A machinery cooperative lends equipment to organic vegetable growers. Its members weed, plant and pick on their knees, and their backs suffer. They need a battery cart that straddles one bed and carries two people over the rows. Riders work face down or seated with both hands free while the cart creeps along and keeps to the row by itself. It also pulls the growers' own soil tools ahead of the riders at steady depth, and loosens the wheel paths behind. It works in mud, rain and strong sun, and members repair it themselves.

The maker is a farm-machinery welding shop. It won't pay for moulds or dies, and it sends out its sewing.

| Need | Target or limit |
|---|---|
| Volume | 20 a year |
| Bed; wheel paths (given) | 1,200 mm clear; 1,600 mm between centres |
| Crop passing below the raised riders | 400 mm |
| Payload | two riders of 120 kg; 80 kg in two 600 x 400 mm crates |
| Local loads | 1,200 N on a chest support, 100 N on a head support, 1,000 N from a step on the front tool mounting |
| Riders who must reach the soil | 1.60 to 1.95 m tall |
| Speed | 0.05 km/h at work, 1.5 km/h between beds |
| Slope, loaded, tools raised | 10 % |
| Supply | 24 V, 1,000 W for driving, 4 h per charge |
| Empty mass | 380 kg |
| Shed door | 2,100 mm wide, 2,200 mm high |
| Tool shanks (given) | 40 x 15 mm, 10 mm pins, holes 65 mm apart |
| Safety | a stop within reach of each rider and from each side; gaps to ISO 13854 |
| Cost to build | EUR 14,000 |

The designer's answer:

## What the bed and the riders impose

Riders and crates weigh 320 kg. I allow 430 kg for the equipped cart, so 750 kg rolls. Spread evenly that is 1.84 kN per wheel; I design for 2.5 kN to cover uneven ground.

A 10 % slope takes 736 N. Soft soil, taken as another 10 % of the weight, takes 736 N more. With two driven wheels of 258 mm radius, each needs 1,472 x 0.258 / 2 = 190 N m.

The wheel paths and a 140 mm tyre leave only 130 mm between bed edge and tyre. That strip decides the drive.

## Two driven wheels, two that follow

Four steered wheels would turn neatly, but need steering actuators and linkages. Two rear wheels driven at different speeds steer the cart with motors it needs anyway, and plain casters follow. The cost aim settles it.

A rigid front axle would lift a wheel on rough ground. Mine rocks 4 degrees each way on a 40 mm pin, which moves each caster 800 x sin 4° = 56 mm. The casters trail by 150 mm. At 2.5 kN the kingpin bends with 375 N m, or 141 MPa at its 30 mm journal. That leaves out its sharp shoulder and its weld to the fork, whose fatigue has to be worked out before release.

## A drive in a strip 130 mm wide

A motor in line with the axle doesn't fit: the motor alone is 120 mm long, before gearbox and brake. I stand it upright in the leg on an angle gearbox, and run a chain down to the axle between leg and tyre.

- **Ratio:** 58.36 x 38/15 = 147.8. At 3,000 rpm the wheel turns at 20.3 rpm, or 1.97 km/h.
- **Torque:** a 500 W motor gives 1.6 N m. Times 147.8, at 90 % in the gearbox and 97 % in the chain, that is about 206 N m against the 190 needed.
- **Gearbox:** the 335 N m peak at the wheel asks 335 / (2.53 x 0.97) = 136 N m of a unit rated 200. Without the chain stage it would be overloaded.
- **Creep:** 0.05 km/h is 76 rpm at the motor, so each motor has an encoder. A spring-applied brake holds the parked cart: 2 x 147.8 = 296 N m per wheel, against 95 on the slope.

The gearbox slides 12 mm up to take up chain wear. A jack screw inside the leg sets it with wheel and guard in place.

The axle overhangs its outer bearing by 107 mm. Wheel load gives 268 N m, chain pull 37 and traction 85 at right angles: 317 N m together, or 120 MPa reversed at 30 mm. I choose 42CrMo4+QT, with R1 at the bearing shoulder, the most the bearing's corner clears, and R2 at the sprocket. I estimate a fatigue margin of about 1.3, still to be tested. Axles and kingpins share one sealed taper-roller cartridge. A drawn pin frees each hub for towing.

## Lifting the riders, not the cart

Raising the whole chassis would lift 750 kg at four wheels. I raise only a cradle with mats, seats and tools, about 370 kg with riders. Two self-locking 6 kN actuators move it 400 mm against about 3.7 kN of weight, plus the bushes' friction, still to be measured. At 5 mm/s the full stroke takes 80 s, which I accept.

Four acetal bushes guide it on two 35 mm columns. A 1,000 N step on the front bar acts 2.04 m ahead of the actuators. The riders, centred over the seats, add 1.04 kN m, and the raised parts' own 133 kg, centred about 0.7 m ahead, another 0.9. Shared evenly, each column takes 2.0 kN m. With the cradle down, the upper bush sits 473 mm below the top support of a 901 mm span: 2.0 / 0.901 x 0.473 = 1.05 kN m, or about 250 MPa. While both riders lie down, their whole weight is on the chest pads, 0.76 m ahead of the actuators, and that becomes about 300 MPa. A step at the bar's end falls almost wholly on one column, which would see at least 375 MPa, above the 305 MPa yield of normalised C45. That weak spot must go: see 1 at the end.

## Lying, sitting and turning

A fixed bench would serve only prone work. Here the seat's back swings 93 degrees: level, it carries chest and forehead; upright, it is a backrest. The seat turns and latches at quarter turns. The forehead pad has three settings 50 mm apart.

## Soil tools that follow the ground

With a rigid front bar, rising ground would jack the cart up on its shares. The front frame therefore hinges on the cradle, rests on stop pins and floats up 13 degrees on two depth wheels. The rear bar lets a tool's centre reach 802 mm from the middle, over the wheel path.

## Materials for a welding shop

At 20 a year without dies, shapes come from tube, flat plate and plain folds. Difficult units are bought.

| Pieces | Material | Process |
|---|---|---|
| Posts, arms, toolbars | S355 hollow section | saw, drill, weld |
| Rails, hoops, axle arches | S355 and S235 tube | bend, cope, weld |
| Brackets, fork cheeks, tool holders | S355 plate | laser, weld |
| Guards, scrapers, caster heads | S235 sheet | laser, fold |
| Axles, kingpins | 42CrMo4 | turn; mill the keyways |
| Columns; bushes | chromed C45; acetal | turn |
| Control box, tray | aluminium 5052 | laser, fold |
| Canopy bows | aluminium tube | bend, drill |
| Pads | plywood, foam, fabric | cut, glue, sew |
| Roof, door, covers | fabric, clear PVC | knife cut, sew |

Motors, gearboxes, brakes, chains, wheels, bearings, actuators, battery and controllers are bought.

## Power, stops and cable runs

A removable 25.2 V, 75 Ah battery sits behind the seats, above the riders' legs. Each of four stop buttons opens two loops, and each loop feeds one of two contactors in series, so wheels and lift lose power together. A camera guides the cart along the row.

One cable for motor, brake and encoder enters each leg. The cables of the camera and the two front stops run inside the upper side rails. None goes to the moving cradle; only the camera's cable flexes, at the rocking axle. There are no hoses.

## Building and repairing it

Frames are welded in jigs, bush seats are bored afterwards, and the frames are coated. Cartridges and gearmotors go into the legs, then chains, guards and wheels. The cradle is set between the legs, the columns are lowered through it, and the actuators are hung. Front frame, front axle, casters, electrics, seats and tools follow; the canopy comes last. Leg covers unscrew from inside for chain and motor.

## Check against the brief

| Target | Verdict |
|---|---|
| 20 a year | Met: no piece needs a mould or stamping die |
| 1,200 mm clear over the bed | Missed: 1,180 between legs, 1,156 at the column feet. Gearbox length and column position cost this |
| 1,600 mm wheel paths | Met: wheel centres 800 mm either side of the middle |
| 400 mm crop | Met with the front tools taken off: 463 under the rear tool holders. Shares pinned at their highest leave only about 400 |
| Payload | To be tested; the axle holds on paper, the kingpin's shoulder and weld are still open |
| Crates | Met for room: 1,230 x 672 mm inside the fence |
| Chest and head loads | To be tested |
| Step on the front mounting | To be tested at the bar's middle: 250 MPa in the columns, but 300 while both riders lie down, just under yield. Missed at its end, where one column passes its yield |
| Soil reach | To be tested; the chest pad comes down to about 560 mm |
| 1.5 km/h; 0.05 km/h | Met, 1.97; creep and row keeping to be tested |
| 10 % slope | Not shown: 206 against 190 N m is only 8 % over, on a guessed soil drag. Drag and grip to be tested; if drag is higher, the speed in hand allows a higher ratio |
| 24 V, 1,000 W | Met: two 500 W motors |
| 4 h per charge | To be tested; 1,890 Wh allows 470 W on average. The full 1,000 W would empty it in 1.9 h, so the buyer must say how much of the 4 h is creep |
| 380 kg empty | Missed: about 430 with canopy and tools, the price of plain steel frames |
| Shed door | Met with the casters trailing straight: about 1,860 wide with the camera cable, 1,956 high. Casters both swung outward reach wider than the door |
| Tool shanks | Met in front: guides 41 x 16 mm, pins 10 mm. Missed behind: those holders' lower guides open rearward, so the soil pushes a shank out of them and only pin and upper guide hold it |
| Stops | Missed on the right: with the door hung, its cloth covers that side's button from outside. Reach from the seats, upright and at full lift, to be tested |
| ISO 13854 | 25 mm kept at the column ends, 100 at the crate loops; the rest to be checked. Missed at the column feet, where a whole hand gets in and needs 100, and where the carriage plates pass at 5 mm |
| Soil tools at work | Not shown: on the level the motors leave 2 x 206 / 0.258 - 736 = 861 N for them. Their draft and steady depth have to be measured |
| Mud, rain, strong sun | To be tested; cloth, window film and motors still need a grade that suits them |
| EUR 14,000 | Not costed, which must be done before release; free casters, bought drives and die-free pieces serve it |

## What comes next

None of this is in the model that follows yet; all five hold up its release.

1. Make the columns of chromed 42CrMo4+QT. It costs more but yields at 750 MPa, against about 425 from a step at the bar's end with both riders lying. At full lift that becomes 425 x 538 / 473 = 483, as 3 puts the lower bush 538 mm above the column's foot. The front frame's tubes and the cradle's arms have to be worked out for the same step.
2. Cut the door back past the right side's button, so that a hand gets straight to it; some rain will too.
3. Shorten each carriage by 80 mm from below, which leaves a hand its 100 mm above the column's foot with the cradle down. The bushes then sit closer and rub harder, so the lift has to be tested with both riders lying. The carriage plates, welded outside the arms, pass the column feet at 578 - 573 = 5 mm, where a finger needs 25: widen that gap or guard it.
4. Close each rear lower guide with a removable pin behind the shank, sized for the soil's push.
5. Ask the buyer whether 1,156 mm over the bed and 430 kg will do; if not, gearbox, columns and frames have to be worked out afresh.

design.py (build123d, millimetres) builds the pieces and their assembly, and ends with product, the parts list, where each made piece names the folder of its shop programs. Its other words: bodies: what moves as one, the first standing still; joins: how the copies of a body hold; joints: a tree, each at 0 in the pose drawn; stops: copies that meet at the end of a range; couples: gears, screws, belts and cables; rolls: how it runs on the floor; cables: drawn only; order: each copy with the way it comes from, and how far; show: about six seconds of the product at work; along: threaded on before the wire is fixed; bends: pressed aside as the other moves; digs: goes into the ground; carries: the load of its use; yearly: how many are made in a year; spec: the ratings, loads, sizes and flows of such a product; drives: what moves each axis; tools: tool points with their payload. Part 1 of 6:

FILE: design.py
"""Electric straddle cart for hand weeding: x to its right, y forward, z up, from the ground under the rear axle."""

import functools
import math

from build123d import *


SIDES = (1, -1)  # right, left
UP = (Align.CENTER, Align.CENTER, Align.MIN)
DOWN = (Align.CENTER, Align.CENTER, Align.MAX)
PX, NX, PY, NY, PZ, NZ = (1, 0, 0), (-1, 0, 0), (0, 1, 0), (0, -1, 0), (0, 0, 1), (0, 0, -1)


def sin(degrees):
    return math.sin(math.radians(degrees))


def cos(degrees):
    return math.cos(math.radians(degrees))


def tan(degrees):
    return math.tan(math.radians(degrees))


def toward(point, length, degrees):
    """The point that lies so far from another, at that angle."""
    return point[0] + length * cos(degrees), point[1] + length * sin(degrees)


def meet(p, a, q, b):
    """Where the line through p at angle a crosses the line through q at angle b."""
    return toward(p, ((q[0] - p[0]) * sin(b) - (q[1] - p[1]) * cos(b)) / sin(b - a), a)


def heading(p, q):
    return math.degrees(math.atan2(q[1] - p[1], q[0] - p[0]))


def spread(middles, holes):
    return [(x + u, y + v) for x, y in middles for u, v in holes]


# Running gear
TRACK, WHEELBASE = 1600, 1650
WHEEL_X = TRACK / 2
AXLE_Z, FRONT_AXLE_Z = 258, 183  # tyres 5.00-10 and 15 x 6.00-6
TYRE_WIDE, TYRE_LUGS, LUG_HIGH = 140, 14, 20
RIM_SEAT, FRONT_RIM_SEAT = 127, 76  # 10 and 6 inch rims
WHEEL_PCD, WHEEL_PILOT, VALVE_D = 115, 60, 11.5

# Frame tube, and the hole saw that copes it
TUBE, TUBE_WALL, RAIL_WALL, AXLE_WALL, LIGHT_WALL, BEND_R = 42.4, 2.6, 3.2, 4, 2, 85
TUBE_R = TUBE / 2
COPE, EAR = 42.5, 10  # a coped end stops EAR short of the other tube's axis

# Posts and arch
POST, POST_WALL, POST_X, POST_Y = 50, 3, 665, 120
LEG_BOTTOM, POST_TOP, COLLAR_T = 165, 1414, 6
POST_IN, POST_OUT, POST_BACK, POST_FRONT = POST_X - POST / 2, POST_X + POST / 2, POST_Y - POST / 2, POST_Y + POST / 2
RIVET_NUT_D, RIVET_NUT_HEAD, RIVET_NUT_L = 11, 0.8, 16  # M8
ARCH_BOLT_Z, ARCH_FOOT, ARCH_KNEE, ARCH_HALF = (1290, 1385), 1255, 1560, 480
ARCH_RING_Z, ARCH_RING_D, ARCH_RING_T = 1458, 58, 10
TOP_BEAM_Z = 1385

# Legs
LEG_IN = 590
LEG_PLATE_T, LEG_WRAP_T, LEG_COVER_T = 6, 3, 2
LEG_OUT = POST_OUT + LEG_PLATE_T
LEG_BACK, LEG_KNEE, LEG_TOP = -160, 490, 750
LEG_LINE = [(POST_BACK, LEG_BOTTOM), (-80, LEG_BOTTOM), (LEG_BACK, 245), (LEG_BACK, LEG_KNEE), (-35, LEG_TOP), (POST_BACK, LEG_TOP)]
LEG_WRAP_X = (LEG_IN + LEG_COVER_T + POST_OUT) / 2
TAB, TAB_T = 24, 6
COVER_SCREWS = [(LEG_BACK + 15, 275), (LEG_BACK + 15, 460), (0, LEG_TOP - 15), (POST_BACK - 12, 500), (POST_BACK - 12, 220)]
LEG_GLAND, GLAND_HOLE = (622, 68), 20.2
LEG_SLOPE, LEG_SCREW_X = heading(*LEG_LINE[3:5]), 665  # screws close the legs' spare fixing points
WRAP_SCREWS = [((LEG_BACK, 400), 90), *[(toward(LEG_LINE[3], along, LEG_SLOPE), LEG_SLOPE) for along in (115, 150)]]  # place, slope
PLATE_SCREWS = [(-15, 730), (-60, 620)]

# Side frames
RAIL_X, RAIL_START_Y, LOW_RAIL_Z, HIGH_RAIL_Z, CROSS_Z = 790, 292, 240, 390, 690
HIGH_CROSS_Y, LOW_CROSS_Y = 1530, 1700
NOSE_W, NOSE_H, NOSE_Z, NOSE_Y, NOSE_PLATE_T = 60, 120, 670, (1470, 1722), 8
HIGH_RAIL = [(LEG_OUT, RAIL_START_Y, HIGH_RAIL_Z), (RAIL_X, RAIL_START_Y, HIGH_RAIL_Z), (RAIL_X, 1290, HIGH_RAIL_Z), (RAIL_X, 1400, 530), (580, HIGH_CROSS_Y, CROSS_Z), (NOSE_W / 2, HIGH_CROSS_Y, CROSS_Z)]
LOW_RAIL = [(LEG_OUT, RAIL_START_Y, LOW_RAIL_Z), (RAIL_X, RAIL_START_Y, LOW_RAIL_Z), (RAIL_X, 1365, LOW_RAIL_Z), (RAIL_X, 1570, 520), (560, LOW_CROSS_Y, CROSS_Z), (NOSE_W / 2, LOW_CROSS_Y, CROSS_Z)]
RAIL_BEND_R = 70
RAIL_CABLE_X, RAIL_CABLE_HOLE = 440, 20
TIE_T, PLUG_WELD = 2, 8
TIE_X = RAIL_X + TUBE_R + TIE_T / 2
GUARD_X, GUARD_Y, GUARD_Z = 815, 493, 922
GUARD = [(0, POST_Y + EAR, GUARD_Z), (0, 300, GUARD_Z), (0, GUARD_Y, 610), (0, GUARD_Y, 195)]
BAG_HOOP = [(POST_OUT, 1232), (GUARD_X, 1125), (GUARD_X, 790), (LEG_OUT, 605)]  # x, z
CRATE_TUBE, CRATE_R, CRATE_Y, CRATE_X = 25, 50, (580, 1160), 695  # 100 from the cradle, a hand's gap to ISO 13854
CRATE_LOOP = [(x, s * (CRATE_Y[1] - CRATE_Y[0]) / 2, 0) for s in SIDES for x in (-EAR, CRATE_X - RAIL_X)[::s]]

# Pod
POD_PLATE_T, POD_BACK, POD_BEAM = 3, -393, 40
HOOP_X, HOOP_TOP, HOOP_LOW, HOOP_R = POST_IN + TUBE_R, 1239, 812, 128
HOOP = [(0, POST_BACK, HOOP_TOP), (0, -572, HOOP_TOP), (0, -365, 880), (0, 10, HOOP_LOW), (0, POST_BACK, HOOP_LOW)]
BRACE = [(0, POST_BACK, TOP_BEAM_Z), (0, -72, TOP_BEAM_Z), (0, -155, HOOP_TOP + 14)]
POD_HALF = POST_IN - POD_PLATE_T
POD_TUBE, POD_TUBE_Y = 33.7, (-376, 64)
POD_TUBE_Z = HOOP_TOP + TUBE_R - 0.5 - POD_TUBE / 2
POD_BEAM_Z, POD_BEAM_Y = 893, (-370, 55)
TRAY_T, TRAY_HALF, TRAY_RIM = 2, 630, 35
TRAY_Y = (POD_TUBE_Y[0] - POD_TUBE / 2, POD_TUBE_Y[1] + POD_TUBE / 2)
TRAY_Z = POD_BEAM_Z + POD_BEAM / 2 + TRAY_T
TRAY_BOLTS = [(x, y) for x in (-540, 0, 540) for y in POD_BEAM_Y]
TRAY_GROMMETS, GROMMET_HOLE = [(s * 595, y) for s in SIDES for y in (0, -60)], 20

# Bearing cartridge of both drive axles and both kingpins: z runs in from the flange's face
HOUSING_D, HOUSING_L, FLANGE_D, FLANGE_T, FLANGE_PCD, FLANGE_SCREWS = 76, 96, 118, 6, 96, 6
JOURNAL, SEAT, SEAL_LAND, SEAL_W, TIGHT = 30, 62, 40, 7, 0.015  # bearing 30206, seal 40 x 62 x 7
TAPER_T, TAPER_B, TAPER_C = 17.25, 16, 14
OUTER_CONE, INNER_CUP = 9, 58
OUTER_CUP, INNER_CONE = OUTER_CONE + TAPER_T, INNER_CUP + TAPER_T
SHAFT_NUT_T, SHAFT_END, SHAFT_PITCH = 9, 86, 1.5  # KMK 6
SHAFT_THREAD = INNER_CONE - 3
FLANGE_X = LEG_OUT + FLANGE_T

# Wheel drive: motor 3000 rpm, helical-hypoid gearbox 58.36:1, chain 08B 15:38
GEAR_RATIO, INPUT_OFFSET, SMALL_TEETH, LARGE_TEETH, LINKS = 58.36, 57, 15, 38, 54
PITCH, ROLLER, TOOTH_W = 12.7, 8.51, 7.2
CHAIN_CENTRES, GEAR_Y = 168.2, -35
CHAIN_SLACK, CHAIN_TAKE_UP = 2, 12  # the gearbox slides so far down to take the chain on, and up for 3 % of wear
GEAR_Z = AXLE_Z + math.sqrt(CHAIN_CENTRES**2 - GEAR_Y**2)
CHAIN_ANGLE = heading((GEAR_Y, GEAR_Z), (0, AXLE_Z))
GEARBOX_W, GEARBOX_PCD, GEARBOX_SPIGOT, GEARBOX_BORE, GEARBOX_HUB = 87, 85, 70, 25, 92  # the faces of the 050 size
GEARBOX_HALF, GEARBOX_FRONT, GEARBOX_HIGH = 60, 95, 132.5
GEAR_PLATE_T, GEAR_PLATE_BOLTS, WASHER_T = 4, [(y, z) for y in (-76, 112) for z in (-45, 45)], 1.6
GEAR_X = POST_OUT - GEAR_PLATE_T - GEARBOX_W / 2
JACK_AT, JACK_L, JACK_LUG_T, JACK_LUG_Z = (POST_OUT - 18, GEAR_Y - 40), 55, 10, 322
MOTOR_Y, MOTOR_Z, MOTOR_L, MOTOR_SQUARE, MOTOR_HOLES = GEAR_Y + INPUT_OFFSET, GEAR_Z + GEARBOX_HIGH, 120, 80, 64
BRAKE_L, BRAKE_PCD, ENCODER_PLATE_T = 32, 66, 3
BRAKE_Z = MOTOR_Z + MOTOR_L
ENCODER_Z = BRAKE_Z + BRAKE_L + ENCODER_PLATE_T
READER_SCREWS = [(-14, 28), (14, 28)]
SMALL_L, LARGE_L, LARGE_HUB = 22, 40, 70
CHAIN_X = GEAR_X + GEARBOX_HUB / 2 + SMALL_L - TOOTH_W / 2
COLLAR_OUT = CHAIN_X - TOOTH_W / 2 - FLANGE_X
SPACER_X = CHAIN_X - TOOTH_W / 2 + LARGE_L
CIRCLIPS = {25: (1.2, 23.9, 3, 4.4), 30: (1.5, 28.6, 3.5, 5), 40: (1.75, 37.5, 4.4, 6)}  # DIN 471: thickness, groove, back, lugs
CLIP_EDGE, END_PLAY = 4, 0.5
HUB_X, HUB_L, HUB_FACE, HUB_FLANGE_T, HUB_PILOT = 790, 86, 45, 12, WHEEL_PILOT - 0.2  # with its drive pin drawn the hub runs free, for towing
HUB_BUSH_D, HUB_BUSH_L, HUB_BUSHES, DRIVE_PIN_D, DRIVE_PIN_AT = 34, 20, (0, 40), 12, 71
HUB_FACE_X = HUB_X + HUB_FACE
AXLE_CLIP = HUB_X + HUB_L + END_PLAY - FLANGE_X
AXLE_OUT = AXLE_CLIP + CIRCLIPS[JOURNAL][0] + CLIP_EDGE
KEY_W, KEY_H, KEY_DEEP, HUB_KEYWAY, SLIP = 8, 7, 4, 3.3, 0.02  # DIN 6885; shafts g6
KEYWAY_W = KEY_W - 0.02  # P9
CONE_FILLET, SPROCKET_FILLET = 1, 2  # at the axle's collar; the corner of a 30206 cone clears R1 at most, ISO 582
SMALL_CHAMFER, LARGE_CHAMFER = 0.6, SPROCKET_FILLET + 0.5  # of the sprockets' bores
AXLE_KEY_L, KEY_CLEAR = 36, 5  # the keyway ends so far from the collar
AXLE_KEY = (-COLLAR_OUT - KEY_CLEAR - AXLE_KEY_L / 2, AXLE_KEY_L)  # middle, length
SPACER_WALL, SPACER_RECESS_D, SPACER_RECESS_L = 6, 38, 2
STUB_L, STUB_COLLAR = GEARBOX_HUB + SMALL_L, (32, 3)
STUB_KEY = (STUB_L / 2 + 5, 100)
GUARD_T, GUARD_FACE_T, GUARD_DEEP, GUARD_R, GUARD_TOP, GUARD_DRAIN = 1.5, 3, 21, (78, 91), (-25, 464), 12
GUARD_SCREWS = [(GUARD_TOP[0] - 48, GUARD_TOP[1] + 46), (GUARD_TOP[0] + 48, GUARD_TOP[1] + 46), (-17, 345)]
GUARD_OUT, OIL_HOLE = LEG_OUT + GUARD_DEEP + GUARD_FACE_T, (55, 318)
RIM_T, END_WASHER_T = 4, 6

# Rocking front axle and casters
PIVOT_Z, PIVOT_D, ROCK, ROCK_STOP_X, ROCK_STOP_T = 650, 40, 4, 500, 8
TRAIL = 150
SWIVEL_Y = WHEELBASE + TRAIL
SLEEVE_D, SLEEVE_L, PIVOT_BUSH_D, PIVOT_BUSH_T = 56, 136, 44, 2
PIVOT_Y = (NOSE_Y[0] - NOSE_PLATE_T - 8, SWIVEL_Y + SLEEVE_L / 2 + PIVOT_BUSH_T + 0.4)
HEAD_X, HEAD_LONG, HEAD_Z, HEAD_T, HEAD_PLATE_T = (700, 920), 230, (400, 480), 4, 6
AXLE_ARCH_X, AXLE_ARCH_Z, AXLE_ARCH_APART, AXLE_PLATE_T = 735, 700, 80, 6
GUSSET_T = 3
AXLE_ARCH = [(AXLE_ARCH_X, 0, HEAD_Z[1]), (AXLE_ARCH_X, 0, AXLE_ARCH_Z), (-AXLE_ARCH_X, 0, AXLE_ARCH_Z), (-AXLE_ARCH_X, 0, HEAD_Z[1])]
KINGPIN_Z = HEAD_Z[0] - FLANGE_T
FORK_IN, FORK_T, FORK_TOP, FORK_TOP_T, FORK_Y = 89, 6, 385, 10, (1665, 1895)
SCRAPER_T, SCRAPER_BOLTS = 3, [(-45, 1685), (45, 1685)]
FRONT_HUB_L, FRONT_AXLE_D, FRONT_BEARING = 110, 20, (47, 14)  # 6204
WHEEL_SPACER = (26.9, 3.2)

# Lift, drawn at 200 of ground clearance
LIFT_DOWN, LIFT_UP = 100, 300
OVERRUN = 25  # the actuators' own ends limit the lift; this gap stays at the brackets, a finger's to ISO 13854
COLUMN_D, COLUMN_X, COLUMN_Y, BRACKET_T = 35, 600, 185, 10
CARRIAGE_D, CARRIAGE_WALL, CARRIAGE_BORE, CARRIAGE_L, BUSH_L, BUSH_FLANGE = 54, 6, 44, 420, 50, 8
WIPER_D, WIPER_T = 45, 5
COLUMN_Z = LEG_BOTTOM + BRACKET_T
CARRIAGE_Z = COLUMN_Z + OVERRUN + LIFT_DOWN + BUSH_FLANGE
TOP_BRACKET_Z = CARRIAGE_Z + CARRIAGE_L + BUSH_FLANGE + LIFT_UP + OVERRUN
COLUMN_TIP, COLUMN_TIP_L, COLUMN_SCREWS = 30, 20, [(-34, 0), (34, 0)]
COLUMN_L = TOP_BRACKET_Z + BRACKET_T / 2 + COLUMN_TIP_L - COLUMN_Z
BUSH_SCREW_Z = (BUSH_L / 2, CARRIAGE_L - BUSH_L / 2)
CARRIAGE_PLATE_T = 8
ARM_X, ARM_W, ARM_H, CRADLE_Z, ARM_END = 545, 40, 60, 240, 895
ARM_IN, ARM_OUT, ARM_TOP = ARM_X - ARM_W / 2, ARM_X + ARM_W / 2, CRADLE_Z + ARM_H / 2
BAR_W, BAR_H, REAR_BAR_L, FRONT_BAR_L, REAR_BAR_Y, FRONT_BAR_Y = 40, 80, 1720, 1190, -430, 2160
STAY = [(0, COLUMN_Y, CARRIAGE_Z + CARRIAGE_L), (0, COLUMN_Y, ARM_TOP + TUBE_R), (0, 680, ARM_TOP + TUBE_R)]
MAT_X, MAT_BEAM, MAT_BEAM_WALL, MAT_BEAM_Z, MAT_BEAM_Y = 262, 40, 2, 235, (-250, 280)
ACTUATOR_Z, ACTUATOR_SHUT, LUG_T, FORK_SLOT = 1335, 570, 6, 7  # upper pin; pin to pin, drawn in
ROD_EYE_Z = ACTUATOR_Z - ACTUATOR_SHUT - LIFT_UP

# Hinge pins of the front carrier and of the seats' backs: bright bar, a screw and a large washer at each end
HINGE_PIN_D, HINGE_HOLE, HINGE_SLOT, HINGE_PLAY, PIN_WASHER = 14, 14.25, 14.8, 0.3, (8.4, 24, 2)

# Front carrier: it hangs on its stop pins, and floats up on the depth wheels when the ground lifts it
FLOAT, FLOAT_AT, FLOAT_STOP_R, FLOAT_CHEEK_T = 13, (720, 250), 140, 6
FLOAT_PINS = [FLOAT_AT, toward(FLOAT_AT, FLOAT_STOP_R, 0)]
FLOAT_PIN_L, BOSS_D, BOSS_BORE = TUBE + 2 * (FLOAT_CHEEK_T + HINGE_PLAY), 24, 16
CARRIER_X, CARRIER_WALL, FRONT_BAR_Z, BAR_GUSSET_L = 390, 4, ARM_TOP + 2 + TUBE_R, 95
CRADLE_TUBE = [(x, y, FRONT_BAR_Z) for x, y in ((ARM_X, FLOAT_AT[0] + 10), (ARM_X, 1230), (CARRIER_X, 1540), (CARRIER_X, FRONT_BAR_Y - BAR_W / 2))]

# Tool holders, shares and depth wheels: from the bar's middle, -y away from the cart
REAR_HOLDERS, FRONT_HOLDERS = (455, 685), (-480, -CARRIER_X, 0, CARRIER_X, 480)
WHEEL_HOLDERS, PIN_SIDES = (3, 1), (-1, 1, -1, -1, 1)  # of the front ones: which take the depth wheels, and the side of each pin's head
HOLDER_IN, HOLDER_T, HOLDER_GUIDE_T, HOLDER_GUIDE_Z, HOLDER_REACH = 23.5, 6, 8, 52, 75
HOLDER_HALF = HOLDER_IN + HOLDER_T
SHANK_W, SHANK_T, SHANK_Y, SHANK_PITCH, SHANK_HOLES, SHANK_FIRST = 40, 15, -43, 65, 6, 88
SHARE_HIGH, SHARE_WIDE, SHARE_T, SHARE_TILT = 604, 140, 6, 10
SHANK_TOP = SHANK_FIRST + (SHANK_HOLES - 1) * SHANK_PITCH
SHARE_HEEL, SHARE_SCREWS = (SHANK_Y - 22, SHANK_TOP - SHARE_HIGH + 22), (14, 38)
SHARE_EDGE = [(-20, -SHARE_WIDE / 2), (100, 0), (-20, SHARE_WIDE / 2)]
SHARE_BEVEL, SHARE_LAND = 22, 0.3
DEPTH_PITCH, DEPTH_HOLES, DEPTH_AXLE, DEPTH_COLLAR = 25, 7, (-110, -88), 18
DEPTH_TOP = SHANK_FIRST + (DEPTH_HOLES - 1) * DEPTH_PITCH
DEPTH_WHEEL_D, DEPTH_WHEEL_W, DEPTH_HUB_L, DEPTH_BORE, DEPTH_RIM = 160, 40, 58, 20, 126
BAR_STOP_IN, PLUG_T, PIN_D, PIN_L = 24, 5, 10, 70
CLEVIS_PINS = {10: (18, 4.5), 12: (20, 5.5)}  # ISO 2341: head, cross hole from the end

# Seats: from the seat's swivel axis
SEAT_X, SEAT_Y, SEAT_BEAM_W, SEAT_BEAM_H = 272, 560, 80, 40
SOCKET_D, SOCKET_WALL, SOCKET_Z, PIVOT_BUSH_L = 54, 6, (ARM_TOP - SEAT_BEAM_H - 4, 400), 28
INDEX_Z, INDEX_T, INDEX_R, LOCK_LUG_T = SOCKET_Z[1] + PIVOT_BUSH_T, 5, 60, 4
LOCK_LUG_Z = INDEX_Z - 2 * LOCK_LUG_T
SPIGOT_CLIP_Z = SOCKET_Z[0] - PIVOT_BUSH_T - END_PLAY
YOKE_HALF, YOKE_T, YOKE_TOP, YOKE_Y, YOKE_BEAM = 199, 4, 525, (-125, 120), 40
SPIGOT_TOP, SPIGOT_BORE = YOKE_TOP - YOKE_T - YOKE_BEAM, 32
HINGE, BACK_SWING, SWIVEL = (-100, 478), 93, 90
PEG_R, PEG_ANGLE = 68, 5
PEG, BACK_LOCK = toward(HINGE, PEG_R, PEG_ANGLE), toward(HINGE, PEG_R / 2, PEG_ANGLE)
PLUNGER_D, PLUNGER_PITCH, PLUNGER_PIN, PLUNGER_STROKE, PLUNGER_NUT_T = 16, 1.5, 8, 8, 8
NYLON_T, BACK_BRACKET_T, BACK_TUBE, BACK_R, BACK_SLOPE, BACK_START = 2.5, 5, 25, 50, 6, (-60, 548)
BACK_X, BACK_NECK = YOKE_HALF + NYLON_T + BACK_BRACKET_T + BACK_TUBE / 2, 95
SEAT_ROD_L = 2 * (YOKE_HALF + NYLON_T + BACK_BRACKET_T + HINGE_PLAY)
BACK_FRAME = [(s * x, y, 0) for s in SIDES for x, y in [(BACK_X, 0), (BACK_X, 330), (BACK_NECK, 450), (BACK_NECK, 800)][::s]]
CHEST_SCREWS = [(s * x, y) for s in SIDES for x, y in ((BACK_X, 282), ((BACK_X + BACK_NECK) / 2, 390))]
BACKREST_SCREWS, BROW_SCREWS = ([(s * BACK_NECK, y) for s in SIDES] for y in (535, 710))
BROW_SETTINGS = [(x, y - back) for x, y in BROW_SCREWS for back in (0, 50, 100)]  # for riders of 1.95 to 1.60 m
SADDLE_SCREWS = [(x, y) for x in (-140, 140) for y in (-35, 90)]

# Pads, from the underside of the cover: half width, back, front, foam thickness and radius of the two rolled edges
BOARD_T, PAD_COVER_T, PAD_HEEL, PILOT = 12, 1, 2, 3.5
MAT_Z, MAT_BACK, MAT_SCREWS = MAT_BEAM_Z + MAT_BEAM / 2, -350, [(x, y) for x in (-200, 200) for y in MAT_BEAM_Y]
PADS = {"mat": (255, MAT_BACK, 340, 35, 16), "saddle": (182, -60, 175, 70, 40), "brow": (110, 670, 750, 50, 12), "backrest": (122, 380, 570, 20, 12)}
CHEST, CHEST_FOAM = [(-240, 258, 25), (-170, 258, 25), (0, 355, 60), (170, 258, 25), (240, 258, 25), (240, 355, 40), (85, 495, 40), (-85, 495, 40), (-240, 355, 40)], 45
PAD_SCREWS = {"mat": MAT_SCREWS, "saddle": SADDLE_SCREWS, "chest": CHEST_SCREWS, "brow": BROW_SCREWS, "backrest": BACKREST_SCREWS}
FOAM_Z = PAD_COVER_T + BOARD_T
MAT_TOP = MAT_Z + FOAM_Z + PADS["mat"][3] + PAD_COVER_T
BOLSTER_L, BOLSTER_W, BOLSTER_H, BOLSTER_FLANK, BOLSTER_Y, BOLSTER_X = 450, 240, 100, 70, -180, 290
BOLSTER_APEX = BOLSTER_W / 2 * tan(BOLSTER_FLANK)
BOLSTER_R = (BOLSTER_APEX - BOLSTER_H) / (1 / cos(BOLSTER_FLANK) - 1)
BOLSTER_STRAP_X = (100, 440)

# Front rack: crates stand inside the fence; the tools' shanks rise in the open bay ahead of it, 32 from the rim
RACK_HALF, RACK_Y, RACK_TUBE, RACK_WALL, RACK_R, SLAT, SLAT_Y = 620, (1428, 2263), 16, 1.5, 48, 20, (1510, 1710, 1910, 2110)
SPINE_W, SPINE_H, RACK_CHEEK_T, RACK_BOLTS = 60, 40, 4, [(1580, 705), (1650, 705)]
SLAT_HALF, SPINE_Y = RACK_HALF + RACK_TUBE / 2, (SLAT_Y[0] - 25, SLAT_Y[-1] + SLAT / 2)
SLAT_WALL, NOSE_SLEEVE = 2, (14, 2.5)
SPINE_Z = NOSE_Z + NOSE_H / 2 + SPINE_H / 2
SLAT_Z = SPINE_Z + SPINE_H / 2 + SLAT / 2
RACK_Z = SLAT_Z + SLAT / 2 + RACK_TUBE / 2
RACK_LOOP = [(0.5, RACK_Y[0], 0), (RACK_HALF, RACK_Y[0], 0), (RACK_HALF, RACK_Y[1], 0), (-RACK_HALF, RACK_Y[1], 0), (-RACK_HALF, RACK_Y[0], 0), (-0.5, RACK_Y[0], 0)]
FENCE_D, FENCE_HIGH, FENCE_KNEE, FENCE_SLOPE, FENCE_TOE, FENCE_RADII = 10, 55, 2130, 45, 2210, [20, 20, RACK_R, RACK_R, 20, 20]
FENCE_LOW = (RACK_TUBE + FENCE_D) / 2  # its ends lie on the rim
FENCE_HEEL = FENCE_KNEE + (FENCE_HIGH - FENCE_LOW) / tan(FENCE_SLOPE)
FENCE = [(s * RACK_HALF, y, z) for s in SIDES for y, z in [(FENCE_TOE, FENCE_LOW), (FENCE_HEEL, FENCE_LOW), (FENCE_KNEE, FENCE_HIGH), (RACK_Y[0], FENCE_HIGH)][::s]]
FENCE_POSTS = [(s * x, y) for s in SIDES for x, y in [(RACK_HALF / 2, RACK_Y[0]), *[(RACK_HALF, y) for y in SLAT_Y]]]

# Canopy: seven roof tubes (y, z) lie on two bows, each where the bow has this slope
ROOF_TUBES = [(-540, 1660), (-240, 1847), (110, 1934), (440, 1940), (830, 1843), (1175, 1685), (1475, 1400)]
BOW_SLOPES = [43, 22, 7, -6, -18, -36, -51]
ROOF_HALF, ROOF_TUBE, BOW_TUBE, BOW_X, BOW_R, BOW_BACK_R, BOW_BACK_SLOPE = 700, 22, 28, 680, 700, 85, 130
BOW_FOOT, BOW_BOLTS, BOW_LUG_T = (-352, 1290), (18, 58), 5
BOW_CROSSINGS = [toward(p, (ROOF_TUBE + BOW_TUBE) / 2, a - 90) for p, a in zip(ROOF_TUBES, BOW_SLOPES)]
RISER = Vector(LOW_RAIL[4]) - Vector(LOW_RAIL[3])
BOW_SOCKET = Vector(LOW_RAIL[3]) + RISER * ((BOW_X - RAIL_X) / RISER.X)  # on the lower rail's axis
BOW_SOCKET_D, BOW_SOCKET_TOP = 33.7, 745
BOW_LINES = [(BOW_FOOT, BOW_BACK_SLOPE), *zip(BOW_CROSSINGS, BOW_SLOPES), ((BOW_SOCKET.Y, 0), 90)]
BOW = [(0, *p) for p in (BOW_FOOT, *(meet(*a, *b) for a, b in zip(BOW_LINES, BOW_LINES[1:])), (BOW_SOCKET.Y, BOW_SOCKET_TOP - 80))]
ROOF_TUBE_HALF = ROOF_HALF - 1 - PLUG_T
BOW_RADII = [BOW_BACK_R] + [BOW_R] * len(ROOF_TUBES)
ARCH_TUBE, ARCH_TIES = 3, (-250, 250)  # the roof tube that lies on the arch, and its bolts
ROOF_BOLTS = [(x, k) for k in range(len(ROOF_TUBES)) for x in (BOW_X, -BOW_X)]
ARCH_ROOF_BOLTS = [(x, ARCH_TUBE) for x in ARCH_TIES]
ARCH_Y, ARCH_Z = toward(ROOF_TUBES[ARCH_TUBE], ROOF_TUBE / 2 + TUBE_R, BOW_SLOPES[ARCH_TUBE] - 90)
ARCH = [(s * x, y, z) for s in SIDES for x, y, z in [(POST_X, POST_Y, ARCH_FOOT), (POST_X, POST_Y, ARCH_KNEE), (ARCH_HALF, ARCH_Y, ARCH_Z)][::s]]

# Textiles, drawn taut and without hems or folds
CLOTH, FILM, WEBBING, SKIRT, VALANCE = 0.5, 0.5, 1.5, 35, 60
BACK_SKIRT, FRONT_SKIRT = 70, -55
ROOF_SLOPES = [BACK_SKIRT, *(heading(p, q) for p, q in zip(ROOF_TUBES, ROOF_TUBES[1:])), FRONT_SKIRT]
ROOF_LINES = [(toward(p, ROOF_TUBE / 2, a + 90), a) for p, a in zip([ROOF_TUBES[0], *ROOF_TUBES], ROOF_SLOPES)]
ROOF = [toward(ROOF_LINES[0][0], -SKIRT, BACK_SKIRT), *(meet(*a, *b) for a, b in zip(ROOF_LINES, ROOF_LINES[1:])), toward(ROOF_LINES[-1][0], SKIRT, FRONT_SKIRT)]
SCREEN_FOOT = toward(BOW_FOOT, BOW_TUBE / 2 + WEBBING + FILM + CLOTH, BOW_BACK_SLOPE + 90)
SCREEN = [toward(ROOF_LINES[0][0], -12, BACK_SKIRT), meet(*ROOF_LINES[0], SCREEN_FOOT, BOW_BACK_SLOPE), toward(SCREEN_FOOT, -18, BOW_BACK_SLOPE)]
SCREEN_R, SCREEN_HALF, SCREEN_PANE_HALF, ROLL_STRAP_X = 100, 696, 635, (415, 460)
SCREEN_OPENING = [toward(SCREEN[0], -29, BACK_SKIRT), SCREEN[1], toward(SCREEN[2], 90, BOW_BACK_SLOPE)]
WINDSCREEN_Y, WINDSCREEN_FOOT = BOW_SOCKET.Y + BOW_TUBE / 2 + WEBBING + FILM, 880
WINDSCREEN = [toward(ROOF_LINES[-1][0], 12, FRONT_SKIRT), meet(*ROOF_LINES[-1], (WINDSCREEN_Y, 0), 90), (WINDSCREEN_Y, WINDSCREEN_FOOT)]
SIDE_X, DOOR_IN, DOOR_X, DOOR_SLANT, HEM = ROOF_HALF + CLOTH, ROOF_HALF - WEBBING - 1, 850, 560, 25
DOOR_BAND, BAND_W, DOOR_BACK = [(105, 1112), (1505, 728)], 55, 140
BAND_SLOPE = heading(*DOOR_BAND)
DOOR_PANE, DOOR_FOOT = [(250, 1020), (670, 425), (1450, 380), (1450, 690)], [(245, 365), (700, 372), (1480, 338), (1510, 365)]
DOOR_STRAP_ALONG, DOOR_TIE_Y, QUARTER_FOOT = (1370, 1630, 1910, 2110, 2530), (720, 1220), HOOP_TOP + TUBE_R + 12  # from the bow's foot
BAG_IN, BAG_OUT, BAG_SHOULDER, BAG_TOP, BAG_FRONT = HOOP_X + TUBE_R + WEBBING, 806, 1180, HOOP_TOP + TUBE_R, 92
BAG = [(BAG_FRONT, BAG_TOP - CLOTH, 8), (-607, BAG_TOP - CLOTH, 149), (-378, 862, 149), (BAG_FRONT, 786, 8)]
POCKET = [(BAG_FRONT - 4, BAG_SHOULDER - 58), (-480, BAG_SHOULDER - 36), (-480, 1085), (-408, 938), (BAG_FRONT - 4, 862)]  # its zipped edge first
FLAP_HALF, FLAP_Z, FLAP_LAP, ZIP_W, FLAP_ZIP, POCKET_ZIP = POD_HALF - 6, (955, 1190), 20, 24, 1260, 560
SLEEVE_HALF = POST / 2 + 2
LIFT_COVER_IN, LIFT_COVER = ARM_IN - 13, [(POST_Y + SLEEVE_HALF + CLOTH, 1290), (POST_Y + SLEEVE_HALF + CLOTH, 1258), (225, 1200), (255, 1040), (255, 780)]
CLOTH_SCREWS = [((x, y, TRAY_Z + 14), way) for y, way in zip(TRAY_Y, (NY, PY)) for x in (-450, -150, 150, 450)]

# Webbing ties: each is sewn to its cloth, goes round a tube and closes on itself with hook-and-loop tape.
STRAP_W, BAG_STRAP_Y, BAG_STRAP_BACK, SCREEN_TIES, WINDOW_TIE, ARCH_TIE_Z = 25, (-235, -20), 250, (100, 260), 180, 1490
TIES = {  # the tube's radius, from its axis to the tail's inner face, the tail's length
    "canopy": (BOW_TUBE / 2, BOW_TUBE / 2, 55),
    "window": (BOW_TUBE / 2, SIDE_X - WEBBING - BOW_X, 55),
    "arch": (TUBE_R, SIDE_X - WEBBING - POST_X, 60),
    "door": (BOW_TUBE / 2, DOOR_IN + CLOTH - BOW_X, 100),
    "foot": (TUBE_R, DOOR_X - FILM - WEBBING - RAIL_X, 70),
    "bag": (TUBE_R, TUBE_R, 70),
}

# Electrics
BATTERY, BATTERY_AT = (340, 220, 125), (-280, -200)
BOX, BOX_AT, BOX_T, LID_RIM = (560, 320, 110), (240, -200), 2, 25
PANEL, PANEL_T, PANEL_SPACER = (530, 290), 5, 5
PANEL_BOLTS = [(x, y) for x in (-252, 252) for y in (-132, 132)]
PANEL_Z = TRAY_Z + BOX_T + PANEL_SPACER + PANEL_T
CONTROLLER_AT, CONTROLLER_HOLES = [(0, -90), (-160, -90)], [(x, y) for x in (-66, 66) for y in (-30, 30)]
CONTROLLER_POSTS, LIFT_POSTS = {"minus": -45, "plus": -15, "bus": 15, "motor": 45}, {"left": -40, "bus": -20, "minus": 0, "plus": 20, "right": 40}
CONTACTOR_AT, FUSE_AT, BOARD_FUSE_AT, LIFT_FUSE_AT, UNIT_HOLES = [(200, -45), (135, -105)], (190, 10), (140, 75), (110, -25), [(-32, 0), (32, 0)]
LIFT_UNIT_AT, LIFT_UNIT_HOLES = (20, 40), [(-58, 0), (58, 0)]
PANEL_SCREWS = spread(CONTROLLER_AT, CONTROLLER_HOLES) + spread([*CONTACTOR_AT, FUSE_AT, BOARD_FUSE_AT, LIFT_FUSE_AT], UNIT_HOLES) + spread([LIFT_UNIT_AT], LIFT_UNIT_HOLES)
BOARD, BOARD_AT, BOARD_HOLES, STANDOFF, PCB_T = (170, 100), (-150, 30), [(x, y) for x in (-80, 0, 80) for y in (-45, 45)], 10, 1.6
TERMINALS = {  # on the main board
    **{name: (x, 41) for name, x in (("radio", -62), ("left stop", -40), ("left side stop", -18), ("camera", 18), ("right side stop", 40), ("right stop", 62))},
    **{name: (x, -41) for name, x in (("supply", -60), ("left bus", -35), ("right bus", -17), ("lift bus", 15), ("link", 33), ("second coil", 49), ("first coil", 64))},
}
GLANDS = {name: 44 * k - 242 for k, name in enumerate(("radio", "left motor", "left stop", "left side stop", "left lift", "camera", "right side stop", "right stop", "right lift", "minus", "plus", "right motor"))}
GLAND_Z = 60
GASKET_T = 3  # squeezed to the box's wall thickness
LID_SCREWS, ISOLATOR_AT = [(s, y) for s in SIDES for y in (-110, 110)], (40, 50)
RADIO_AT = (-520, -200)
BOX_BOLTS = [(BOX_AT[0] + x, BOX_AT[1] + y) for x, y in PANEL_BOLTS]
BATTERY_BOLTS = [(BATTERY_AT[0] + x, BATTERY_AT[1] + y) for x in (-110, 110) for y in (-60, 60)]
RADIO_BOLTS = [(RADIO_AT[0], RADIO_AT[1] + y) for y in (-52, 52)]
STRAP_HALF, BATTERY_STRAP_W = BATTERY[1] / 2 + 7, 40
STOP_PLATE, STOP_PLATE_T, STOP_HOLES = (130, 68), 4, [(-27, -20), (27, 20)]  # the box stands across its plate, so that its gland is free to turn
CONTACT_BLOCK = (42, 20, 42)
STOP_OFF, STOP_X, STOP_Z, HANDSET_X, SIDE_STOP = (STOP_PLATE[0] - STOP_PLATE[1]) / 2, 270, 645, 130, (770, 1040)
MAGNET, MAGNET_AT = (25, 4), [(-40, 0), (28, 0)]
CAMERA_BRACKET_T, CAMERA_BRACKET_R, CAMERA_Z, CAMERA_Y = 5, 8, 578, 2000
CAMERA_BOLTS, GUIDANCE_X, CAMERA_X = [(728, 425), (728, 455)], 775, 872
GUIDANCE_HOLES, CAMERA_HOLES = [(-45, 0), (45, 0)], [(0, -20), (0, 20)]

# Threads and screw heads
THREAD_PITCH = {3: 0.5, 4: 0.7, 5: 0.8, 6: 1, 8: 1.25, 10: 1.5, 12: 1.75}
HEXAGONS = {5: 8, 6: 10, 8: 13, 10: 16, 12: 18}  # across flats
BOLT_HEADS, NUT_HEIGHTS = {6: 4, 8: 5.3, 10: 6.4, 12: 7.5}, {5: (4.7, 6.2), 6: (5.2, 7), 8: (6.8, 9.2), 10: (8.4, 11.4)}
BUTTON_HEADS, CAP_HEADS, SUNK_HEADS = {3: 5.7, 4: 7.6, 5: 9.5, 6: 10.5, 8: 14}, {3: 5.5, 4: 7, 5: 8.5, 8: 13}, {6: 13.44}


# Ways of drawing that many pieces share


def place(at, z=PZ, x=None):
    return Plane(origin=at, z_dir=z, x_dir=x).location if x else Plane(origin=at, z_dir=z).location


def mirrored(points, side):
    return [(side * x, y, z) for x, y, z in points]


def route(points, radii=0, close=False):
    """A line through the points, with its corners rounded."""
    points = [Vector(p) for p in points]
    count = len(points)
    corners = range(count) if close else range(1, count - 1)
    radii = radii if isinstance(radii, list) else [radii] * len(corners)
    turns = [] if close else [[points[0]]]
    for k, radius in zip(corners, radii):
        corner = points[k]
        back, on = (points[k - 1] - corner).normalized(), (points[(k + 1) % count] - corner).normalized()
        half = back.get_angle(on) / 2
        middle = corner + (back + on).normalized() * (radius / sin(half) - radius)
        turns.append([corner + back * (radius / tan(half)), middle, corner + on * (radius / tan(half))] if radius else [corner])
    turns.append(turns[0][:1] if close else [points[-1]])
    edges = []
    for turn, following in zip(turns, turns[1:]):
        if len(turn) == 3:
            edges.append(Edge.make_three_point_arc(*turn))
        edges.append(Edge.make_line(turn[-1], following[0]))
    return Wire(edges)


def outline(*corners):
    """A face with these corners, each (u, v) or (u, v, radius)."""
    face = Face(route([c[:2] for c in corners], [c[2] if len(c) > 2 else 0 for c in corners], close=True))
    return face if face.normal_at().Z > 0 else -face


def beside(points, gap):
    """The line that runs so far to the left of this one."""
    lines = [(toward(p, gap, heading(p, q) + 90), heading(p, q)) for p, q in zip(points, points[1:])]
    return [lines[0][0], *(meet(*a, *b) for a, b in zip(lines, lines[1:])), toward(points[-1], gap, lines[-1][1] + 90)]


def band(points, thick, radii):
    """The section of a bent sheet: one face follows the points, the other lies to their left; the radii are the inner ones."""
    lefts = [sin(heading(b, c) - heading(a, b)) > 0 for a, b, c in zip(points, points[1:], points[2:])]
    radii = radii if isinstance(radii, list) else [radii] * len(lefts)
    near = [0, *(radius + thick * left for radius, left in zip(radii, lefts)), 0]
    far = [0, *(radius + thick * (not left) for radius, left in zip(radii, lefts)), 0]
    return outline(*[(*p, r) for p, r in zip(points, near)], *[(*p, r) for p, r in zip(beside(points, thick), far)][::-1])


def stretch(line, y):
    """The point of a line, which runs forward, at that y."""
    p, q = next((p, q) for p, q in zip(line, line[1:]) if p[0] <= y <= q[0])
    return y, p[1] + (y - p[0]) * tan(heading(p, q))


def bent_tube(points, d, wall, radii):
    path = route(points, radii)
    with BuildPart() as tube:
        with BuildSketch(Plane(origin=points[0], z_dir=Vector(points[1]) - Vector(points[0]))):
            Circle(d / 2)
            if wall:
                Circle(d / 2 - wall, mode=Mode.SUBTRACT)
        sweep(path=path)
    return tube.part


def round_tube(d, wall, length):
    with BuildPart() as tube:
        with BuildSketch():
            Circle(d / 2)
            if wall:
                Circle(d / 2 - wall, mode=Mode.SUBTRACT)
        extrude(amount=length)
    return tube.part


def box_tube(plane, w, h, wall, start, end):
    """Hollow section about the plane's normal; its corner radius is the wall and a half."""
    with BuildPart() as tube:
        with BuildSketch(plane.offset(start)):
            RectangleRounded(w, h, 1.5 * wall)
            RectangleRounded(w - 2 * wall, h - 2 * wall, 0.5 * wall, mode=Mode.SUBTRACT)
        extrude(amount=end - start)
    return tube.part


def bores(d, length, *axes):
    """Round cutters, each centred on a point and lying along a direction."""
    return [Solid.make_cylinder(d / 2, length, Plane(origin=Vector(at) - Vector(way).normalized() * length / 2, z_dir=way)) for at, way in axes]


def blind_thread(d, deep, at, way):
    """A tapped hole that goes in at a point: thread, three pitches of core hole, and the drill's point."""
    core = (d - THREAD_PITCH[d]) / 2
    drilled = deep + 3 * THREAD_PITCH[d]
    with BuildPart() as hole:
        with BuildSketch(Plane.XZ):
            Polygon((0, 0), (d / 2, 0), (d / 2, deep), (core, deep), (core, drilled), (0, drilled + core / tan(59)), align=None)
        revolve(axis=Axis.Z)
    return hole.part.moved(place(at, way))


def turned(*profile):
    """A round piece about z, from its half section (radius, z)."""
    with BuildPart() as piece:
        with BuildSketch(Plane.XZ):
            add(outline(*profile))
        revolve(axis=Axis.Z)
    return piece.part


def pan(length, width, high, thick):
    """A sheet with four edges folded up, its underside on z = 0; the inner bend radius is its thickness."""
    with BuildPart() as tray:
        for plane, across, along in ((Plane.XZ, length, width), (Plane.YZ, width, length)):
            with BuildSketch(plane):
                add(band([(-across / 2, high), (-across / 2, 0), (across / 2, 0), (across / 2, high)], thick, thick))
            extrude(amount=along / 2 - 2.5 * thick, both=True)
            with BuildSketch(plane):
                with Locations(*[(s * (across - thick) / 2, 2.5 * thick) for s in SIDES]):
                    Rectangle(thick, high - 2.5 * thick, align=UP[1:])
            extrude(amount=along / 2 - thick - 0.3, both=True)  # the walls close the corners
    return tray.part


# Chassis


def make_post():
    with BuildPart() as post:
        add(box_tube(Plane.XY, POST, POST, POST_WALL, LEG_BOTTOM, POST_TOP))
        add(bores(9, 10, *[((POST / 2, 0, z), PX) for z in ARCH_BOLT_Z]), mode=Mode.SUBTRACT)
    return post.part


def make_post_collar():
    with BuildPart() as collar:
        with BuildSketch():
            RectangleRounded(POST + 16, POST + 16, 8)
            Circle(TUBE_R + 0.6, mode=Mode.SUBTRACT)
            RectangleRounded(POST - 2 * POST_WALL + 1, RIVET_NUT_D + 4, 1, mode=Mode.SUBTRACT)  # passes the rivet nuts
        extrude(amount=COLLAR_T)
    return collar.part


def make_arch_ring():
    return round_tube(ARCH_RING_D, (ARCH_RING_D - TUBE) / 2 - 0.1, ARCH_RING_T)


def make_top_beam():
    return box_tube(Plane.YZ, POST, POST, 2, -POST_IN, POST_IN)


def make_actuator_lug():
    high = TOP_BEAM_Z - POST / 2 - ACTUATOR_Z
    with BuildPart() as lug:
        with BuildSketch(Plane.XZ):
            add(outline((-20, high), (-20, -11, 10), (20, -11, 10), (20, high)))
            Circle(5.15, mode=Mode.SUBTRACT)
        extrude(amount=LUG_T / 2, both=True)
    return lug.part


def make_leg_plate():
    front = RAIL_START_Y + 36
    with BuildPart() as plate:
        with BuildSketch(Plane.YZ):
            add(outline(*[(*p, 6) for p in LEG_LINE[1:5]], (POST_FRONT, LEG_TOP, 3), (POST_FRONT, 520, 20), (240, 430, 20), (front, 430, 20), (front, 200, 20), (POST_FRONT + 70, LEG_BOTTOM, 20)))
            with Locations((0, AXLE_Z)):  # bearing housing
                Circle(HOUSING_D / 2 + 0.2, mode=Mode.SUBTRACT)
                with PolarLocations(FLANGE_PCD / 2, FLANGE_SCREWS):
                    Circle(3, mode=Mode.SUBTRACT)
            with Locations((GEAR_Y, GEAR_Z + (CHAIN_TAKE_UP - CHAIN_SLACK) / 2)):  # room for the small sprocket and the gearbox's screws
                RectangleRounded(80, 80 + CHAIN_TAKE_UP + CHAIN_SLACK, 8, mode=Mode.SUBTRACT)
            with Locations(*spread([(GEAR_Y, GEAR_Z)], GEAR_PLATE_BOLTS)):
                Circle(4, mode=Mode.SUBTRACT)
            with Locations(OIL_HOLE):  # the chain is felt and oiled here, from inside the leg
                Circle(15, mode=Mode.SUBTRACT)
            with Locations(*GUARD_SCREWS, *PLATE_SCREWS):
                Circle(2.5, mode=Mode.SUBTRACT)
            with Locations((RAIL_START_Y, HIGH_RAIL_Z), (RAIL_START_Y, LOW_RAIL_Z)):  # cable way and drain
                Circle(RAIL_CABLE_HOLE / 2, mode=Mode.SUBTRACT)
        extrude(amount=LEG_PLATE_T / 2, both=True)
    return plate.part


def make_leg_wrap(side):
    with BuildPart() as wrap:
        with BuildSketch(Plane.YZ):
            add(band(LEG_LINE[::-1], LEG_WRAP_T, LEG_WRAP_T))
        extrude(amount=POST_OUT - LEG_WRAP_X, both=True)
        add(bores(GLAND_HOLE, 20, ((side * (LEG_GLAND[0] - LEG_WRAP_X), LEG_GLAND[1], LEG_TOP), PZ)), mode=Mode.SUBTRACT)
        add(bores(5, 10, *[((side * (LEG_SCREW_X - LEG_WRAP_X), *at), (0, -sin(slope), cos(slope))) for at, slope in WRAP_SCREWS]), mode=Mode.SUBTRACT)
    return wrap.part


def make_leg_front():
    with BuildPart() as strip:
        with BuildSketch(Plane.XZ.offset(-POST_BACK)):
            with Locations((0, LEG_BOTTOM)):
                Rectangle(POST_IN - LEG_IN - LEG_COVER_T, LEG_TOP - LEG_BOTTOM, align=UP[1:])
        extrude(amount=-LEG_WRAP_T)
    return strip.part


def make_cover_tab():
    with BuildPart() as tab:
        with BuildSketch(Plane.YZ):
            Rectangle(TAB, TAB)
            Circle(3, mode=Mode.SUBTRACT)
        extrude(amount=TAB_T / 2, both=True)
    return tab.part


def make_jack_lug():
    with BuildPart() as lug:  # its screw lifts the gearbox to tension the chain
        with BuildSketch():
            add(outline((POST_OUT - JACK_AT[0], -14), (POST_OUT - JACK_AT[0], 14), (-12, 14, 6), (-12, -14, 6)))
            Circle(4, mode=Mode.SUBTRACT)
        extrude(amount=JACK_LUG_T)
    return lug.part


def make_leg_cover():
    with BuildPart() as cover:
        with BuildSketch(Plane.YZ):
            add(outline((POST_BACK + LEG_WRAP_T, LEG_BOTTOM, 2), *[(*p, 6) for p in LEG_LINE[1:5]], (POST_BACK + LEG_WRAP_T, LEG_TOP, 2)))
            with Locations(*COVER_SCREWS):
                Circle(3.3, mode=Mode.SUBTRACT)
        extrude(amount=LEG_COVER_T / 2, both=True)
    return cover.part


def guard_outline(grow):
    """Round both sprockets, in the leg's side view."""
    top, low = GUARD_TOP, (0, AXLE_Z)
    small, large = (r + grow for r in GUARD_R)
    down, spread = heading(top, low), 90 + math.degrees(math.asin((large - small) / math.dist(top, low)))
    ahead, behind = down + spread, down - spread
    with BuildSketch() as shape:
        with BuildLine():
            ThreePointArc(toward(top, small, ahead), toward(top, -small, down), toward(top, small, behind))
            Line(toward(top, small, behind), toward(low, large, behind))
            ThreePointArc(toward(low, large, behind), toward(low, large, down), toward(low, large, ahead))
            Line(toward(low, large, ahead), toward(top, small, ahead))
        make_face()
    return shape.sketch


def make_guard_band():
    gap = math.degrees(GUARD_DRAIN / 2 / GUARD_R[1])
    with BuildPart() as hoop:
        with BuildSketch(Plane.YZ):
            add(guard_outline(GUARD_T))
            add(guard_outline(0), mode=Mode.SUBTRACT)
            add(outline((0, AXLE_Z), *[toward((0, AXLE_Z), 2 * GUARD_R[1], s * gap - 90) for s in SIDES]), mode=Mode.SUBTRACT)  # its ends leave a drain
        extrude(amount=GUARD_DEEP / 2, both=True)
    return hoop.part


def make_guard_face():
    with BuildPart() as face:
        with BuildSketch(Plane.YZ):
            add(guard_outline(GUARD_T))
            with Locations((0, AXLE_Z)):
                Circle(LARGE_HUB / 2 + 1.5, mode=Mode.SUBTRACT)
            with Locations(*GUARD_SCREWS):
                Circle(2.75, mode=Mode.SUBTRACT)
        extrude(amount=GUARD_FACE_T / 2, both=True)
    return face.part

def bracket_outline(inboard):
    back, out = POST_FRONT - COLUMN_Y, POST_OUT - COLUMN_X - 2
    return outline((-inboard, back, 10), (out, back), (out, -20, 10), (46, 29, 20), (-inboard, 29, 20))


def make_column_bracket():
    with BuildPart() as bracket:
        with BuildSketch():
            add(bracket_outline(22))
            SlotOverall(16, 12.5, mode=Mode.SUBTRACT)  # the columns are set to the cradle's width
        extrude(amount=BRACKET_T / 2, both=True)
    return bracket.part


def make_top_bracket():
    with BuildPart() as bracket:  # the column goes in through it from above
        with BuildSketch():
            add(bracket_outline(46))
            Circle(COLUMN_D / 2 + 3, mode=Mode.SUBTRACT)
            with Locations(*COLUMN_SCREWS):
                Circle(4, mode=Mode.SUBTRACT)
        extrude(amount=BRACKET_T / 2, both=True)
    return bracket.part


def make_column_collar():
    with BuildPart() as collar:  # it holds the column's tip sideways, and leaves its length free
        with BuildSketch():
            RectangleRounded(96, 50, 12)
            Circle(COLUMN_TIP / 2, mode=Mode.SUBTRACT)
            with Locations(*COLUMN_SCREWS):
                SlotOverall(13, 9, mode=Mode.SUBTRACT)
        extrude(amount=BRACKET_T)
    return collar.part


def make_high_rail(side):
    with BuildPart() as rail:
        add(bent_tube(mirrored(HIGH_RAIL, side), TUBE, RAIL_WALL, RAIL_BEND_R))
        add(bores(RAIL_CABLE_HOLE, TUBE_R * 1.5, ((side * RAIL_CABLE_X, HIGH_CROSS_Y, CROSS_Z + TUBE_R), PZ)), mode=Mode.SUBTRACT)
    return rail.part


def make_low_rail(side):
    return bent_tube(mirrored(LOW_RAIL, side), TUBE, RAIL_WALL, RAIL_BEND_R)


def make_side_plate():
    with BuildPart() as plate:
        with BuildSketch(Plane.YZ):
            add(outline((1190, 220, 12), (1365, 220, 50), (1590, 530, 22), (1350, 530, 50)))
            with Locations((1300, 335)):
                Circle(20, mode=Mode.SUBTRACT)
            with Locations((1240, LOW_RAIL_Z), (1388, 515), (1563, 512)):
                Circle(PLUG_WELD / 2, mode=Mode.SUBTRACT)
        extrude(amount=TIE_T / 2, both=True)
    return plate.part


def make_rear_tie():
    with BuildPart() as tie:
        with BuildSketch(Plane.YZ):
            add(outline((788, 220, 10), (858, 220, 10), (918, 410, 10), (810, 410, 10)))
            with Locations((852, 340)):
                Circle(20, mode=Mode.SUBTRACT)
            with Locations((835, LOW_RAIL_Z), (835, HIGH_RAIL_Z)):
                Circle(PLUG_WELD / 2, mode=Mode.SUBTRACT)
        extrude(amount=TIE_T / 2, both=True)
    return tie.part


def make_front_tie():
    with BuildPart() as tie:
        with BuildSketch(Plane.YZ):
            add(outline((982, 220, 10), (1050, 220, 10), (1150, 410, 10), (1045, 410, 10)))
            with Locations((1068, 340)):
                SlotOverall(60, 36, mode=Mode.SUBTRACT)
            with Locations((1022, LOW_RAIL_Z), (1068, HIGH_RAIL_Z)):
                Circle(PLUG_WELD / 2, mode=Mode.SUBTRACT)
        extrude(amount=TIE_T / 2, both=True)
    return tie.part


def bag_hoop_cuts(k):
    """Length and both mitres of one of the three tubes round a bag's front."""
    ways = [heading(p, q) for p, q in zip(BAG_HOOP, BAG_HOOP[1:])]
    faces = [0, (ways[0] + ways[1]) / 2, (ways[1] + ways[2]) / 2, -180]
    return math.dist(*BAG_HOOP[k : k + 2]), ways[k] - faces[k], ways[k] - faces[k + 1]


def make_bag_hoop_tube(k):
    length, start, end = bag_hoop_cuts(k)
    with BuildPart() as tube:
        with BuildSketch(Plane.YZ.offset(-TUBE)):
            Circle(TUBE_R)
            Circle(TUBE_R - LIGHT_WALL, mode=Mode.SUBTRACT)
        extrude(amount=length + 2 * TUBE)
        split(bisect_by=Plane(origin=(0, 0, 0), z_dir=(cos(start), -sin(start), 0)), keep=Keep.TOP)
        split(bisect_by=Plane(origin=(length, 0, 0), z_dir=(cos(end), -sin(end), 0)), keep=Keep.BOTTOM)
    return tube.part


def make_guard_tube(side):
    with BuildPart() as tube:
        add(bent_tube(GUARD, TUBE, TUBE_WALL, BEND_R))
        add(bores(COPE, 2 * TUBE, ((0, POST_Y, GUARD_Z), PZ), *[((side * (RAIL_X - GUARD_X), GUARD_Y, z), PY) for z in (HIGH_RAIL_Z, LOW_RAIL_Z)]), mode=Mode.SUBTRACT)
    return tube.part


def make_crate_loop():
    with BuildPart() as loop:
        add(bent_tube(CRATE_LOOP, CRATE_TUBE, LIGHT_WALL, CRATE_R))
        add(bores(COPE, 2 * CRATE_TUBE, *[((0, p[1], 0), PY) for p in CRATE_LOOP[::3]]), mode=Mode.SUBTRACT)
    return loop.part


def make_pod_hoop():
    return bent_tube(HOOP, TUBE, LIGHT_WALL, HOOP_R)


def make_hoop_brace():
    with BuildPart() as brace:
        add(bent_tube(BRACE, TUBE, LIGHT_WALL, HOOP_R))
        add(bores(COPE, 3 * TUBE, ((0, BRACE[-1][1], HOOP_TOP), PY)), mode=Mode.SUBTRACT)
    return brace.part


def make_pod_plate():
    low, high, front = POD_BEAM_Z - 26, POD_TUBE_Z + 17, POST_BACK + 16
    with BuildPart() as plate:
        with BuildSketch(Plane.YZ):
            add(outline((POD_BACK - 3, low, 6), (front, low, 6), (front, high, 6), (POD_BACK - 3, high, 20)))
            add(outline((POD_BACK + 42, low + 52, 30), (38, low + 52, 30), (38, high - 42, 30), (POD_BACK + 42, high - 42, 30)), mode=Mode.SUBTRACT)
        extrude(amount=POD_PLATE_T / 2, both=True)
    return plate.part


def make_pod_tube():
    return round_tube(POD_TUBE, 2, 2 * POD_HALF)
